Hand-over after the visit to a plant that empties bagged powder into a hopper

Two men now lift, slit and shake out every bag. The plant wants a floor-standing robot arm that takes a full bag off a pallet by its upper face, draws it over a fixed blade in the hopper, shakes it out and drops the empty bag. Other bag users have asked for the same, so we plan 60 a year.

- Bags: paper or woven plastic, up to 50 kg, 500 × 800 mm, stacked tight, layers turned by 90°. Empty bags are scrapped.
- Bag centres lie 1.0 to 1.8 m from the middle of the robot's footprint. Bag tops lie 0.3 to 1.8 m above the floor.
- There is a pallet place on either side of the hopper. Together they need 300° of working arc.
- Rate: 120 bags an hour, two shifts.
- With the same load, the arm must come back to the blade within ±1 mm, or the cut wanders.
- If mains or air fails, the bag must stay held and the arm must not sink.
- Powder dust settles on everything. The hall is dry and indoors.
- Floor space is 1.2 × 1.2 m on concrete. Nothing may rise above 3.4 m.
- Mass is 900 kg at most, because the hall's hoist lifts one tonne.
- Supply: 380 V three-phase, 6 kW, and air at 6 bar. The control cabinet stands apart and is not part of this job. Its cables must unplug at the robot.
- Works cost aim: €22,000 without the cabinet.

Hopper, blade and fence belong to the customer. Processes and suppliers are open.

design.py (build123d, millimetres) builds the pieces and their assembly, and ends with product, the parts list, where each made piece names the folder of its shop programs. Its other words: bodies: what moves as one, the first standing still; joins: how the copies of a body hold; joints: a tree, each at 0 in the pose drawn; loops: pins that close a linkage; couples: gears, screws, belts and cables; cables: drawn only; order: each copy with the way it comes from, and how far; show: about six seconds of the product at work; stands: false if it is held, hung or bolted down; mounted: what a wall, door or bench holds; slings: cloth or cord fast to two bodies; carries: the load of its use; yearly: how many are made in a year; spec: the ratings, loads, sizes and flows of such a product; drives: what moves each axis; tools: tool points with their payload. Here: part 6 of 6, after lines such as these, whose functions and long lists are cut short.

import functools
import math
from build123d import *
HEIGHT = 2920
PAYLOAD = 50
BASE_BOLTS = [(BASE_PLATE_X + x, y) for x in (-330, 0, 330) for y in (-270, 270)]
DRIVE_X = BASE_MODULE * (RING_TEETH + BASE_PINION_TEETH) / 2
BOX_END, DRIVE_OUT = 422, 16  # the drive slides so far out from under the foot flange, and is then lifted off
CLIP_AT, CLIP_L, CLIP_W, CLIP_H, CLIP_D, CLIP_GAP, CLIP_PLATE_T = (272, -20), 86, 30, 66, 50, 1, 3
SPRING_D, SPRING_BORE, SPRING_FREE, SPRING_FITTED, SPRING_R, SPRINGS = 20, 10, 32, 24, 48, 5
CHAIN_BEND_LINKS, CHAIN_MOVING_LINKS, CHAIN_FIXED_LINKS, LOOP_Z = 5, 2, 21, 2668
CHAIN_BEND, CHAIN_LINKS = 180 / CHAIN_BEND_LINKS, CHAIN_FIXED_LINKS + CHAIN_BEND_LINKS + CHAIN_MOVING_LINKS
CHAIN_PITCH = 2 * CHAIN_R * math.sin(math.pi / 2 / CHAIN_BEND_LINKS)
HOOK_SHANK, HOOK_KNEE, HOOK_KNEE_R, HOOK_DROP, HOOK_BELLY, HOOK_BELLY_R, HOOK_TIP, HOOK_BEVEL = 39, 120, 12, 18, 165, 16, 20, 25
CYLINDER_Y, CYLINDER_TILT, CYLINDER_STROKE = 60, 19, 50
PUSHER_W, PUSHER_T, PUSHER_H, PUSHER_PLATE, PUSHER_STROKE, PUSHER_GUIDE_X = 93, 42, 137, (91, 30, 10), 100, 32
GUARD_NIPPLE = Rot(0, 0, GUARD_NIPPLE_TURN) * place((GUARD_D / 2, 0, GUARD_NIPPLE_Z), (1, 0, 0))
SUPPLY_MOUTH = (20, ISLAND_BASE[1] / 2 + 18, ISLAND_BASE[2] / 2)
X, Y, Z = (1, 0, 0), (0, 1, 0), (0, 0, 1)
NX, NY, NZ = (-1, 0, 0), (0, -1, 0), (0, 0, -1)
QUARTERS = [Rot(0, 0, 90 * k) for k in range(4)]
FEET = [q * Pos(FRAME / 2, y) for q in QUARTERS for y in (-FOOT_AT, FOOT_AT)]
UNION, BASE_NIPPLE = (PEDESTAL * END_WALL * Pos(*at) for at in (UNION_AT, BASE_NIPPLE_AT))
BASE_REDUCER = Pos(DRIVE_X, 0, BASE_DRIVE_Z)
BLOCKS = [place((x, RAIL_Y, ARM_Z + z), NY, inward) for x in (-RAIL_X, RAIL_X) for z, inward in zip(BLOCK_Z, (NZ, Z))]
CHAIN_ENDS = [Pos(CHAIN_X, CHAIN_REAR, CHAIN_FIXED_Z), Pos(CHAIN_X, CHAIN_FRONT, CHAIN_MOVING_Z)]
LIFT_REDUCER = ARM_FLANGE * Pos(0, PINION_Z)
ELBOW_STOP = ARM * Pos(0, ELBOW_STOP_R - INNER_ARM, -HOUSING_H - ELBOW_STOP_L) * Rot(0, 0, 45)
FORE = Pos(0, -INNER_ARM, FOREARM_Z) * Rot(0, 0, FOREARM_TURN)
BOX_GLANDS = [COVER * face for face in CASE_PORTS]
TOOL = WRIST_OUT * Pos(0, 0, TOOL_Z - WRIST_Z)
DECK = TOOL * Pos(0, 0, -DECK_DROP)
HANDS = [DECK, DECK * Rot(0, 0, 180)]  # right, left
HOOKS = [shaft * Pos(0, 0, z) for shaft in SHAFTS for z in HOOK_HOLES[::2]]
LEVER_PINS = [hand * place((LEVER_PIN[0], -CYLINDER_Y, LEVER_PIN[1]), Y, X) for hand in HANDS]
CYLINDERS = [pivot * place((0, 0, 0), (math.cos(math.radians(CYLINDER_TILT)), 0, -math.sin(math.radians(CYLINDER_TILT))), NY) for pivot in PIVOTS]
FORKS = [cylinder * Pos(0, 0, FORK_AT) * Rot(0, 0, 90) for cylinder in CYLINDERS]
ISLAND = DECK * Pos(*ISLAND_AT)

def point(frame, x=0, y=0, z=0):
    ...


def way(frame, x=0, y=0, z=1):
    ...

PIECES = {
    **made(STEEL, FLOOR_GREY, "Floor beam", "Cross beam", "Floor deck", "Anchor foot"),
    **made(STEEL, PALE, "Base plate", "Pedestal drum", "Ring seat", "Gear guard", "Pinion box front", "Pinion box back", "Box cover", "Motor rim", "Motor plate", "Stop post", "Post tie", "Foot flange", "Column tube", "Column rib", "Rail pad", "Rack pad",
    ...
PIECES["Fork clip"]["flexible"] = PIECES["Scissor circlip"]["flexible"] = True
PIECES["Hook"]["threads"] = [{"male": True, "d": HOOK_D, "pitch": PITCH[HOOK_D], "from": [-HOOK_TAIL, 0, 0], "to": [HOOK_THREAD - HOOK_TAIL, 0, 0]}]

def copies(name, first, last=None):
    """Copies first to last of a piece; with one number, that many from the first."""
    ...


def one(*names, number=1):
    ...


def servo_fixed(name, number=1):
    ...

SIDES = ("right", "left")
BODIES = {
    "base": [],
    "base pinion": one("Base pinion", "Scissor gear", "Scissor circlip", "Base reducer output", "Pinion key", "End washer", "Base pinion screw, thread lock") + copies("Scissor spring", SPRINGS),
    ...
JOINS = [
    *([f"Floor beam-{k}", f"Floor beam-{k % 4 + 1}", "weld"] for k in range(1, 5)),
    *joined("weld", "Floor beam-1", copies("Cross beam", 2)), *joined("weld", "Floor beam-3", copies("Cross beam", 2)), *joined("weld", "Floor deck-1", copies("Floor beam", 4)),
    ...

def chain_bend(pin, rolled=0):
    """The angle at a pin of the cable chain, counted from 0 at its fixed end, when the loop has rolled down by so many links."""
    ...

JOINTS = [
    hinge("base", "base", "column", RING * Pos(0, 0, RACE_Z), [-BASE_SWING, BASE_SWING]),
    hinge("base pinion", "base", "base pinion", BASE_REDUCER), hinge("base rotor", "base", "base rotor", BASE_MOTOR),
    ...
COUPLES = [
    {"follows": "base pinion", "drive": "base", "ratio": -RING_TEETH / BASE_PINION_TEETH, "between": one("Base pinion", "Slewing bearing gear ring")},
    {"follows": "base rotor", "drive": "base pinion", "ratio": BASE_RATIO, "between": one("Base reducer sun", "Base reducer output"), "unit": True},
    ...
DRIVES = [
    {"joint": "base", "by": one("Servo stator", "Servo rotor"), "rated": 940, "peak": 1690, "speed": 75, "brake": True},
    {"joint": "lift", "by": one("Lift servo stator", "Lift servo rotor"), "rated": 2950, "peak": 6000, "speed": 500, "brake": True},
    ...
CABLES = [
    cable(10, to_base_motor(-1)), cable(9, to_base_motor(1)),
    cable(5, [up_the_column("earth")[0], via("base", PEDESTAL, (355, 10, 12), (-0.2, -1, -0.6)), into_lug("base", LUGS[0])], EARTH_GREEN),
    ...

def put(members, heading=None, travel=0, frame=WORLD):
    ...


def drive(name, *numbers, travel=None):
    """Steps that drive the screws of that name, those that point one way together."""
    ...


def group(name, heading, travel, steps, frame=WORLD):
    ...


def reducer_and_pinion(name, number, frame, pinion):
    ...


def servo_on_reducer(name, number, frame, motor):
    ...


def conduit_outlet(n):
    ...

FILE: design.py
def hook_row(n):
    hand, numbers = HANDS[n - 1], range(5 * n - 4, 5 * n + 1)
    steps = [put(f"Hook shaft-{n}"), put(f"Hook lever-{n}", NY, 160, hand), *drive("Lever screw, thread lock", n)]
    for k in numbers:
        steps += group(f"hook {k}", NX, 40, [put(f"Hook-{k}"), put(f"Hook seat nut-{k}", X, HOOK_SHANK, hand)], hand)
    steps += [put([f"Hook pin-{k}" for k in numbers], Z, 25, hand), put([f"Hook nut-{k}" for k in numbers], X, 15, hand)]
    for k, side in ((2 * n - 1, -1), (2 * n, 1)):
        steps += group(f"leg {k}", (0, side, 0), 25, [put(f"Gripper leg-{k}"), put(one("Hook bearing outer ring", "Hook bearing inner ring", number=k), (0, -side, 0), 15, hand)], hand)
    return group(f"hook row {n}", NZ, 30, steps, hand) + drive("Leg screw", *((5, 6, 7, 8) if n == 1 else (1, 2, 3, 4)))


def hook_cylinder(n):
    hand, axis = HANDS[n - 1], CYLINDERS[n - 1]
    steps = [put(one("Hook cylinder barrel", "Hook cylinder rod", "Reed switch", number=n)), put(one("Hook check valve", "Air tee", number=n), X, 12, axis), put(f"Jam nut-{n}", Z, 25, axis),
             put(f"Rod fork-{n}", Z, 20, axis)]
    return [*group(f"cylinder {n}", NZ, 45, steps, hand), put(f"Pivot screw-{n}", Y, 42, hand), put(f"Pivot nut-{n}", NY, 15, hand)]


# Each weldment is machined and painted before anything is screwed to it, and cables and tubes are drawn in before hatch, covers and bellows go on; neither is a step here
ORDER = [
    put("Floor beam-1"), put(copies("Cross beam", 2), NY, 20), put("Floor beam-3", NY, 20), put("Floor beam-2", NX, 120), put("Floor beam-4", X, 120), put("Floor deck-1", Z, 20),
    *(put(copies("Anchor foot", 2 * k + 1, 2 * k + 2), X, 20, q) for k, q in enumerate(QUARTERS)), *(put(copies(name, len(FEET)), Z, 45) for name in ("Floor anchor", "Anchor washer", "Anchor nut")),
    *group("pedestal", Z, 30, [put("Base plate-1"), put("Pedestal drum-1", Z, 20), put("Ring seat-1", Z, 20), put("Gear guard-1", Z, 20), put("Pinion box back-1", X, 60), put("Pinion box front-1", X, 60), put("Motor rim-1", Z, 20),
                               put("Post tie-1", NX, 20), put("Stop post-1", NX, 20)]),
    put(copies("Base washer", len(BASE_BOLTS)), Z, 10), *drive("Base bolt"), put("Earth lug-1", Z, 200), *drive("Earth screw", 1),
    put(one("Power inlet") + copies("Cable gland", 2), Y, 30), put(one("Signal inlet", "Air inlet", "Bulkhead nipple"), X, 30), *drive("Inlet screw"), put("Grease nipple-1", Z, 10, GUARD_NIPPLE),
    put(one("Slewing bearing inner ring", "Slewing bearing balls", "Slewing bearing gear ring"), Z, 70), *drive("Inner ring bolt"), put("Raceway fitting-1", NX, 10),
    *group("column", Z, 400, [
        put("Column tube-1"), put(copies("Rail pad", 2) + one("Rack pad"), NY, 20), put(one("Stop block") + copies("Limit flag", 2), NY, 40), put("Chain post-1", NX, 20), put("Foot flange-1", NZ, 20),
        put("Column rib-1", NX, 20), put("Column rib-2", X, 20), put(copies("Column rib", 3, 4), Y, 20), put("Flange grommet-1", NZ, 35), put("Flange plug-1", Z, 15), put("Earth lug-2", Y, 10), *drive("Earth screw", 2), put("Column grommet-1", NX, 20),
        put(copies("Guide rail", 2) + one("Rack"), NY, 20), *drive("Rail screw"), *drive("Rack screw"),
        put("Lift buffer-1", Z, 30), put("Lift buffer nut-1", Z, 160), put("Lift top buffer-1", NZ, 55), put("Lift top buffer nut-1", NZ, 45)]), *drive("Foot bolt"),
    put("Base stop-1", Z, 20), *drive("Base stop bolt"), *group("stop pin", X, 65, [put("Stop pin-1"), put("Stop buffer-1", X, 45)]), *drive("Stop screw, thread lock"),
    {"put": copies("Bundle clamp half", 2) + one("Bundle clamp insert", "Bundle clamp plate"), "path": [[0, 0, 15], [DRIVE_X - CLIP_AT[0], -CLIP_AT[1], 0], [0, 0, 200]]}, *drive("Clamp screw"),

    {"group": "base drive", "steps": [
        put("Motor plate-1"), {"group": "split pinion", "steps": [put("Base pinion-1"), put(copies("Scissor spring", SPRINGS), Z, 15), put("Scissor gear-1", Z, 30), put("Scissor circlip-1", Z, 15)]},
        *reducer_and_pinion("Base", 1, BASE_REDUCER, "@split pinion"), *servo_on_reducer("Base", 1, BASE_REDUCER, "Servo")]},
    {"put": ["@base drive"], "path": [[DRIVE_OUT, 0, 0], [0, 0, 100]]}, put(copies("Motor dowel", 2), Z, 30), *drive("Motor plate screw"), put("Box cover-1", NY, 10), *drive("Box cover screw, thread lock"),
    *(step for k in (2, 4, 1, 3) for step in group(f"block {k}", Z, 400 if k % 2 else 600, [put(f"Guide block-{k}"), put(f"Block nipple-{k}", X, 10, BLOCKS[k - 1])])),
    *group("carriage", NY, 90, [put("Carriage plate-1"), put(copies("Arm dowel", 2), NY, 25), put("Limit sensor-1", NY, 75), put("Rack brush-1", Y, 35), put("Brush nut-1", NY, 15),
                                *reducer_and_pinion("Lift", 2, LIFT_REDUCER, "Lift pinion-1"), put("Carriage end plate-1", Z, 20), put("Carriage end plate-2", NZ, 20), *drive("End plate screw")]),
    *drive("Block screw"), *servo_on_reducer("Lift", 2, LIFT_REDUCER, "Lift servo"),
    *group("inner arm", NY, 420, [
        put("Elbow housing-1"), put("Elbow seat-1", NZ, 30), put("Zero pointer-1", NY, 10), put("Arm top-1", Y, 20), put("Arm bottom-1", Y, 20), put("Elbow stop-1", NZ, 10), put("Arm left side-1", NX, 20), put("Arm right side-1", X, 20), put("Arm knee-1", NZ, 30), put("Arm flange-1", Y, 20),
        put("Arm grommet-1", NX, 15), put("Bulkhead nipple-2", X, 30), put(copies("Cable gland", 3, 4), Z, 15), put("Elbow buffer-1", NX, 20, ELBOW_STOP), put("Elbow buffer-2", NY, 20, ELBOW_STOP)]),
    *drive("Arm bolt"), put("Arm hatch-1", NY, 10), put("Arm hatch-2", X, 10), *drive("Hatch screw, thread lock"),
    *group("elbow reducer", Z, 140, [put(one("Elbow reducer case", "Elbow reducer output", "Elbow reducer seal", "Elbow reducer input gear") + copies("Elbow reducer disc", 2) + copies("Elbow reducer crank", 3) + copies("Elbow reducer bearing", 2)),
                                     put("Adapter O-ring-1", Z, 10)]),
    *group("adapter", Z, 50, [put("Motor adapter-1"), put("Input seal-1", Z, 20), put("Grease nipple-2", Z, 10)]), *drive("Elbow reducer bolt"),
    put(servo_fixed("Servo", 2) + ["Servo rotor-2"], Z, 60), *drive("Elbow motor screw"), *drive("Input gear screw, thread lock", travel=85), put("Grease outlet plug-1", NZ, 15), *conduit_outlet(1), *drive("Arm conduit screw"),
    *group("forearm", NZ, 60, [
        put("Forearm tip-1"), put("Wrist seat-1", X, 150, FORE), put("Forearm cap-2", X, 10, FORE), put(copies("Cover bar", 4), Z, 10), put("Forearm crank-1", NX, 40, FORE), put("Forearm root-1", NX, 40, FORE),
        put("Forearm cap-1", NX, 10, FORE), put("Forearm hub-1", Z, 10), put(copies("Forearm fin", 2), Z, 30), put("Datum block-1", NY, 10, FORE),
        put("Forearm grommet-1", Z, 15), {"put": ["Cable gland-5"], "path": [[0, 0, 30], [60 * v for v in way(FORE, *X)], [0, 0, 100]]}, *conduit_outlet(2), *drive("Forearm conduit screw")]), *drive("Forearm bolt"), put("Access cover-1", NZ, 10), *drive("Access screw, thread lock"),
    *group("wrist drive", Z, 125, [put(one("Wrist reducer case", "Wrist reducer output", "Wrist reducer sun") + copies("Wrist reducer bearing", 2)),
                                   put(servo_fixed("Wrist servo") + one("Wrist servo rotor"), Z, 50), *drive("Wrist motor screw"), *drive("Wrist coupling screw", travel=50)]), *drive("Wrist reducer screw"),
    put("Wrist drum-1", NZ, 20), *drive("Drum screw, thread lock"), *group("tool flange", NZ, 20, [put("Tool flange-1"), put("Tool dowel-1", NZ, 15)]), *drive("Tool flange screw"),
    *group("head", NZ, 20, [put("Head plate-1"), put(copies("Cross bar", 2), NZ, 10), *drive("Head plate screw"), put("Centring ring-1", Z, 15), put("Cable gland-6", NZ, 15),
                            put("Wrist tray-1", Z, 10), *drive("Tray screw, thread lock")]), *drive("Tool bolt"),
    *group("gripper", NZ, 40, [
        put("Gripper deck-1"), put(copies("Pillar", 4), Z, 10), *drive("Pillar screw"), put(copies("Cylinder bracket", 2), NZ, 10), *drive("Cylinder bracket screw, thread lock"), *hook_cylinder(1), *hook_cylinder(2),
        *group("stripper", NZ, 175, [put(one("Stripper cylinder body", "Stripper cylinder slide")), put(copies("Air elbow", 2), NX, 12, DECK), put("Stripper plate-1", NZ, 20), *drive("Stripper screw, thread lock")]), *drive("Pusher screw"),
        *(step for n in (1, 2) for step in (*hook_row(n), put(one("Fork pin", "Fork clip", number=n), Y, 28, FORKS[n - 1]))),
        put(one("Valve island valves", "Valve island coils", "Valve island inlet") + copies("Valve island branch", 2) + copies("Valve island outlet", 2), Z, 10), *drive("Island screw")]), *drive("Cross bar screw"),
    *group("terminal box", Z, 20, [put("Terminal box-1"), *(put(one("Box gland", "Box gland seal", "Box gland nut", number=n), Z, 12, gland) for n, gland in enumerate(BOX_GLANDS, 1)),
                                   put("Terminal board-1", Z, 20), *drive("Board screw"), put("Lid seal-1", Z, 5)]),
    put("Terminal lid-1", Z, 10), *drive("Lid screw, thread lock"), put("Forearm cover-1", Z, 35), *drive("Cover screw"),
    *group("chain bracket", NY, 70, [put("Chain bracket-1"), put("Chain guide-1", Y, 10)]), *drive("Bracket screw"),
    put(one("Chain fixed end", "Chain moving end"), NX, 140), *drive("Fixed end screw"), *drive("Moving end screw"),
    # The chain comes as one strand; it is laid over the loop and its last links are snapped into the two ends
    *({**put(copies("Chain link", CHAIN_LINKS)[first::2]), "in_place": "threaded"} for first in (0, 1)),
    put(one("P-clip band", "P-clip liner"), NY, 20), put("P-clip washer-1", NY, 40), *drive("P-clip screw, thread lock", travel=50),
    put("Top plate-1", Z, 20), *drive("Top plate screw"), put(copies("Bellows frame", 3) + one("Bellows top frame"), NY, 150), *drive("Foot frame screw, thread lock"), *drive("Carriage frame screw, thread lock"), *drive("Top frame screw"),
    put(one("Lower bellows", "Upper bellows"), NY, 130),
]


def lowered(rolled, swing):
    """The arm so far down that the chain has rolled by that many links, and swung by that share of the way to the pallet."""
    chain = {f"chain pin {k}": chain_bend(k, rolled) - chain_bend(k) for k in range(CHAIN_FIXED_LINKS - len(ROLLED), CHAIN_LINKS - 1)}
    return {"move": {"lift": -2 * CHAIN_PITCH * rolled, **chain, **{joint: swing * angle for joint, angle in AT_PALLET.items()}}, "seconds": 0.25, "steady": True}


AT_PALLET, ROLLED = {"base": -70, "elbow": -70, "wrist": 80}, [k + 0.5 for k in range(9)]
OPEN, SHUT = ({f"{side} cylinder": stroke for side in SIDES} for stroke in (-CYLINDER_STROKE, 0))
product = {
    "name": "Four-axis column robot arm for emptying bags, with hook gripper",
    "yearly": 60,
    "pieces": PIECES,
    "bodies": BODIES,
    "joins": JOINS,
    "joints": JOINTS,
    "loops": [{"between": [f"{side} rod", f"{side} hooks"], "at": point(pin), "axis": way(pin)} for side, pin in zip(SIDES, LEVER_PINS)]
    + [{"between": [f"chain link {CHAIN_LINKS}", "inner arm"], "at": point(CHAIN_ENDS[1]), "axis": list(X)}],
    "couples": COUPLES,
    "drives": DRIVES,
    "tools": [{"on": "Tool flange-1", "at": point(TOOL), "payload_kg": PAYLOAD}],
    "slings": [[name, "column", "inner arm"] for name in one("Lower bellows", "Upper bellows")],  # pleated cloth that folds between its two frames
    "cables": CABLES,
    "order": ORDER,
    "show": [
        {"move": OPEN, "seconds": 0.3}, {"move": {"stripper": PUSHER_STROKE}, "seconds": 0.4}, {"move": {"stripper": 0, **AT_PALLET}, "seconds": 1},
        *(lowered(rolled, 1) for rolled in ROLLED), {"move": SHUT, "seconds": 0.3}, *(lowered(rolled, rolled / ROLLED[-1]) for rolled in [*ROLLED[-2::-1], 0]),
    ],
    "carries": [{"on": copies("Hook", len(HOOKS)), "newtons": round(9.81 * PAYLOAD)}],
    "stands": False,
    "mounted": copies("Anchor foot", len(FEET)) + copies("Floor anchor", len(FEET)),  # the anchors are set on site
    "spec": {"size": [None, None, HEIGHT], "grams": 900_000, "volts": 380, "watts": 6000,
             "flows": [{"of": "air", "bar": 6, "in": point(UNION, z=14), "out": point(ISLAND, SUPPLY_MOUTH[0], SUPPLY_MOUTH[1] - 2, SUPPLY_MOUTH[2]), "bore": 5}]},
}
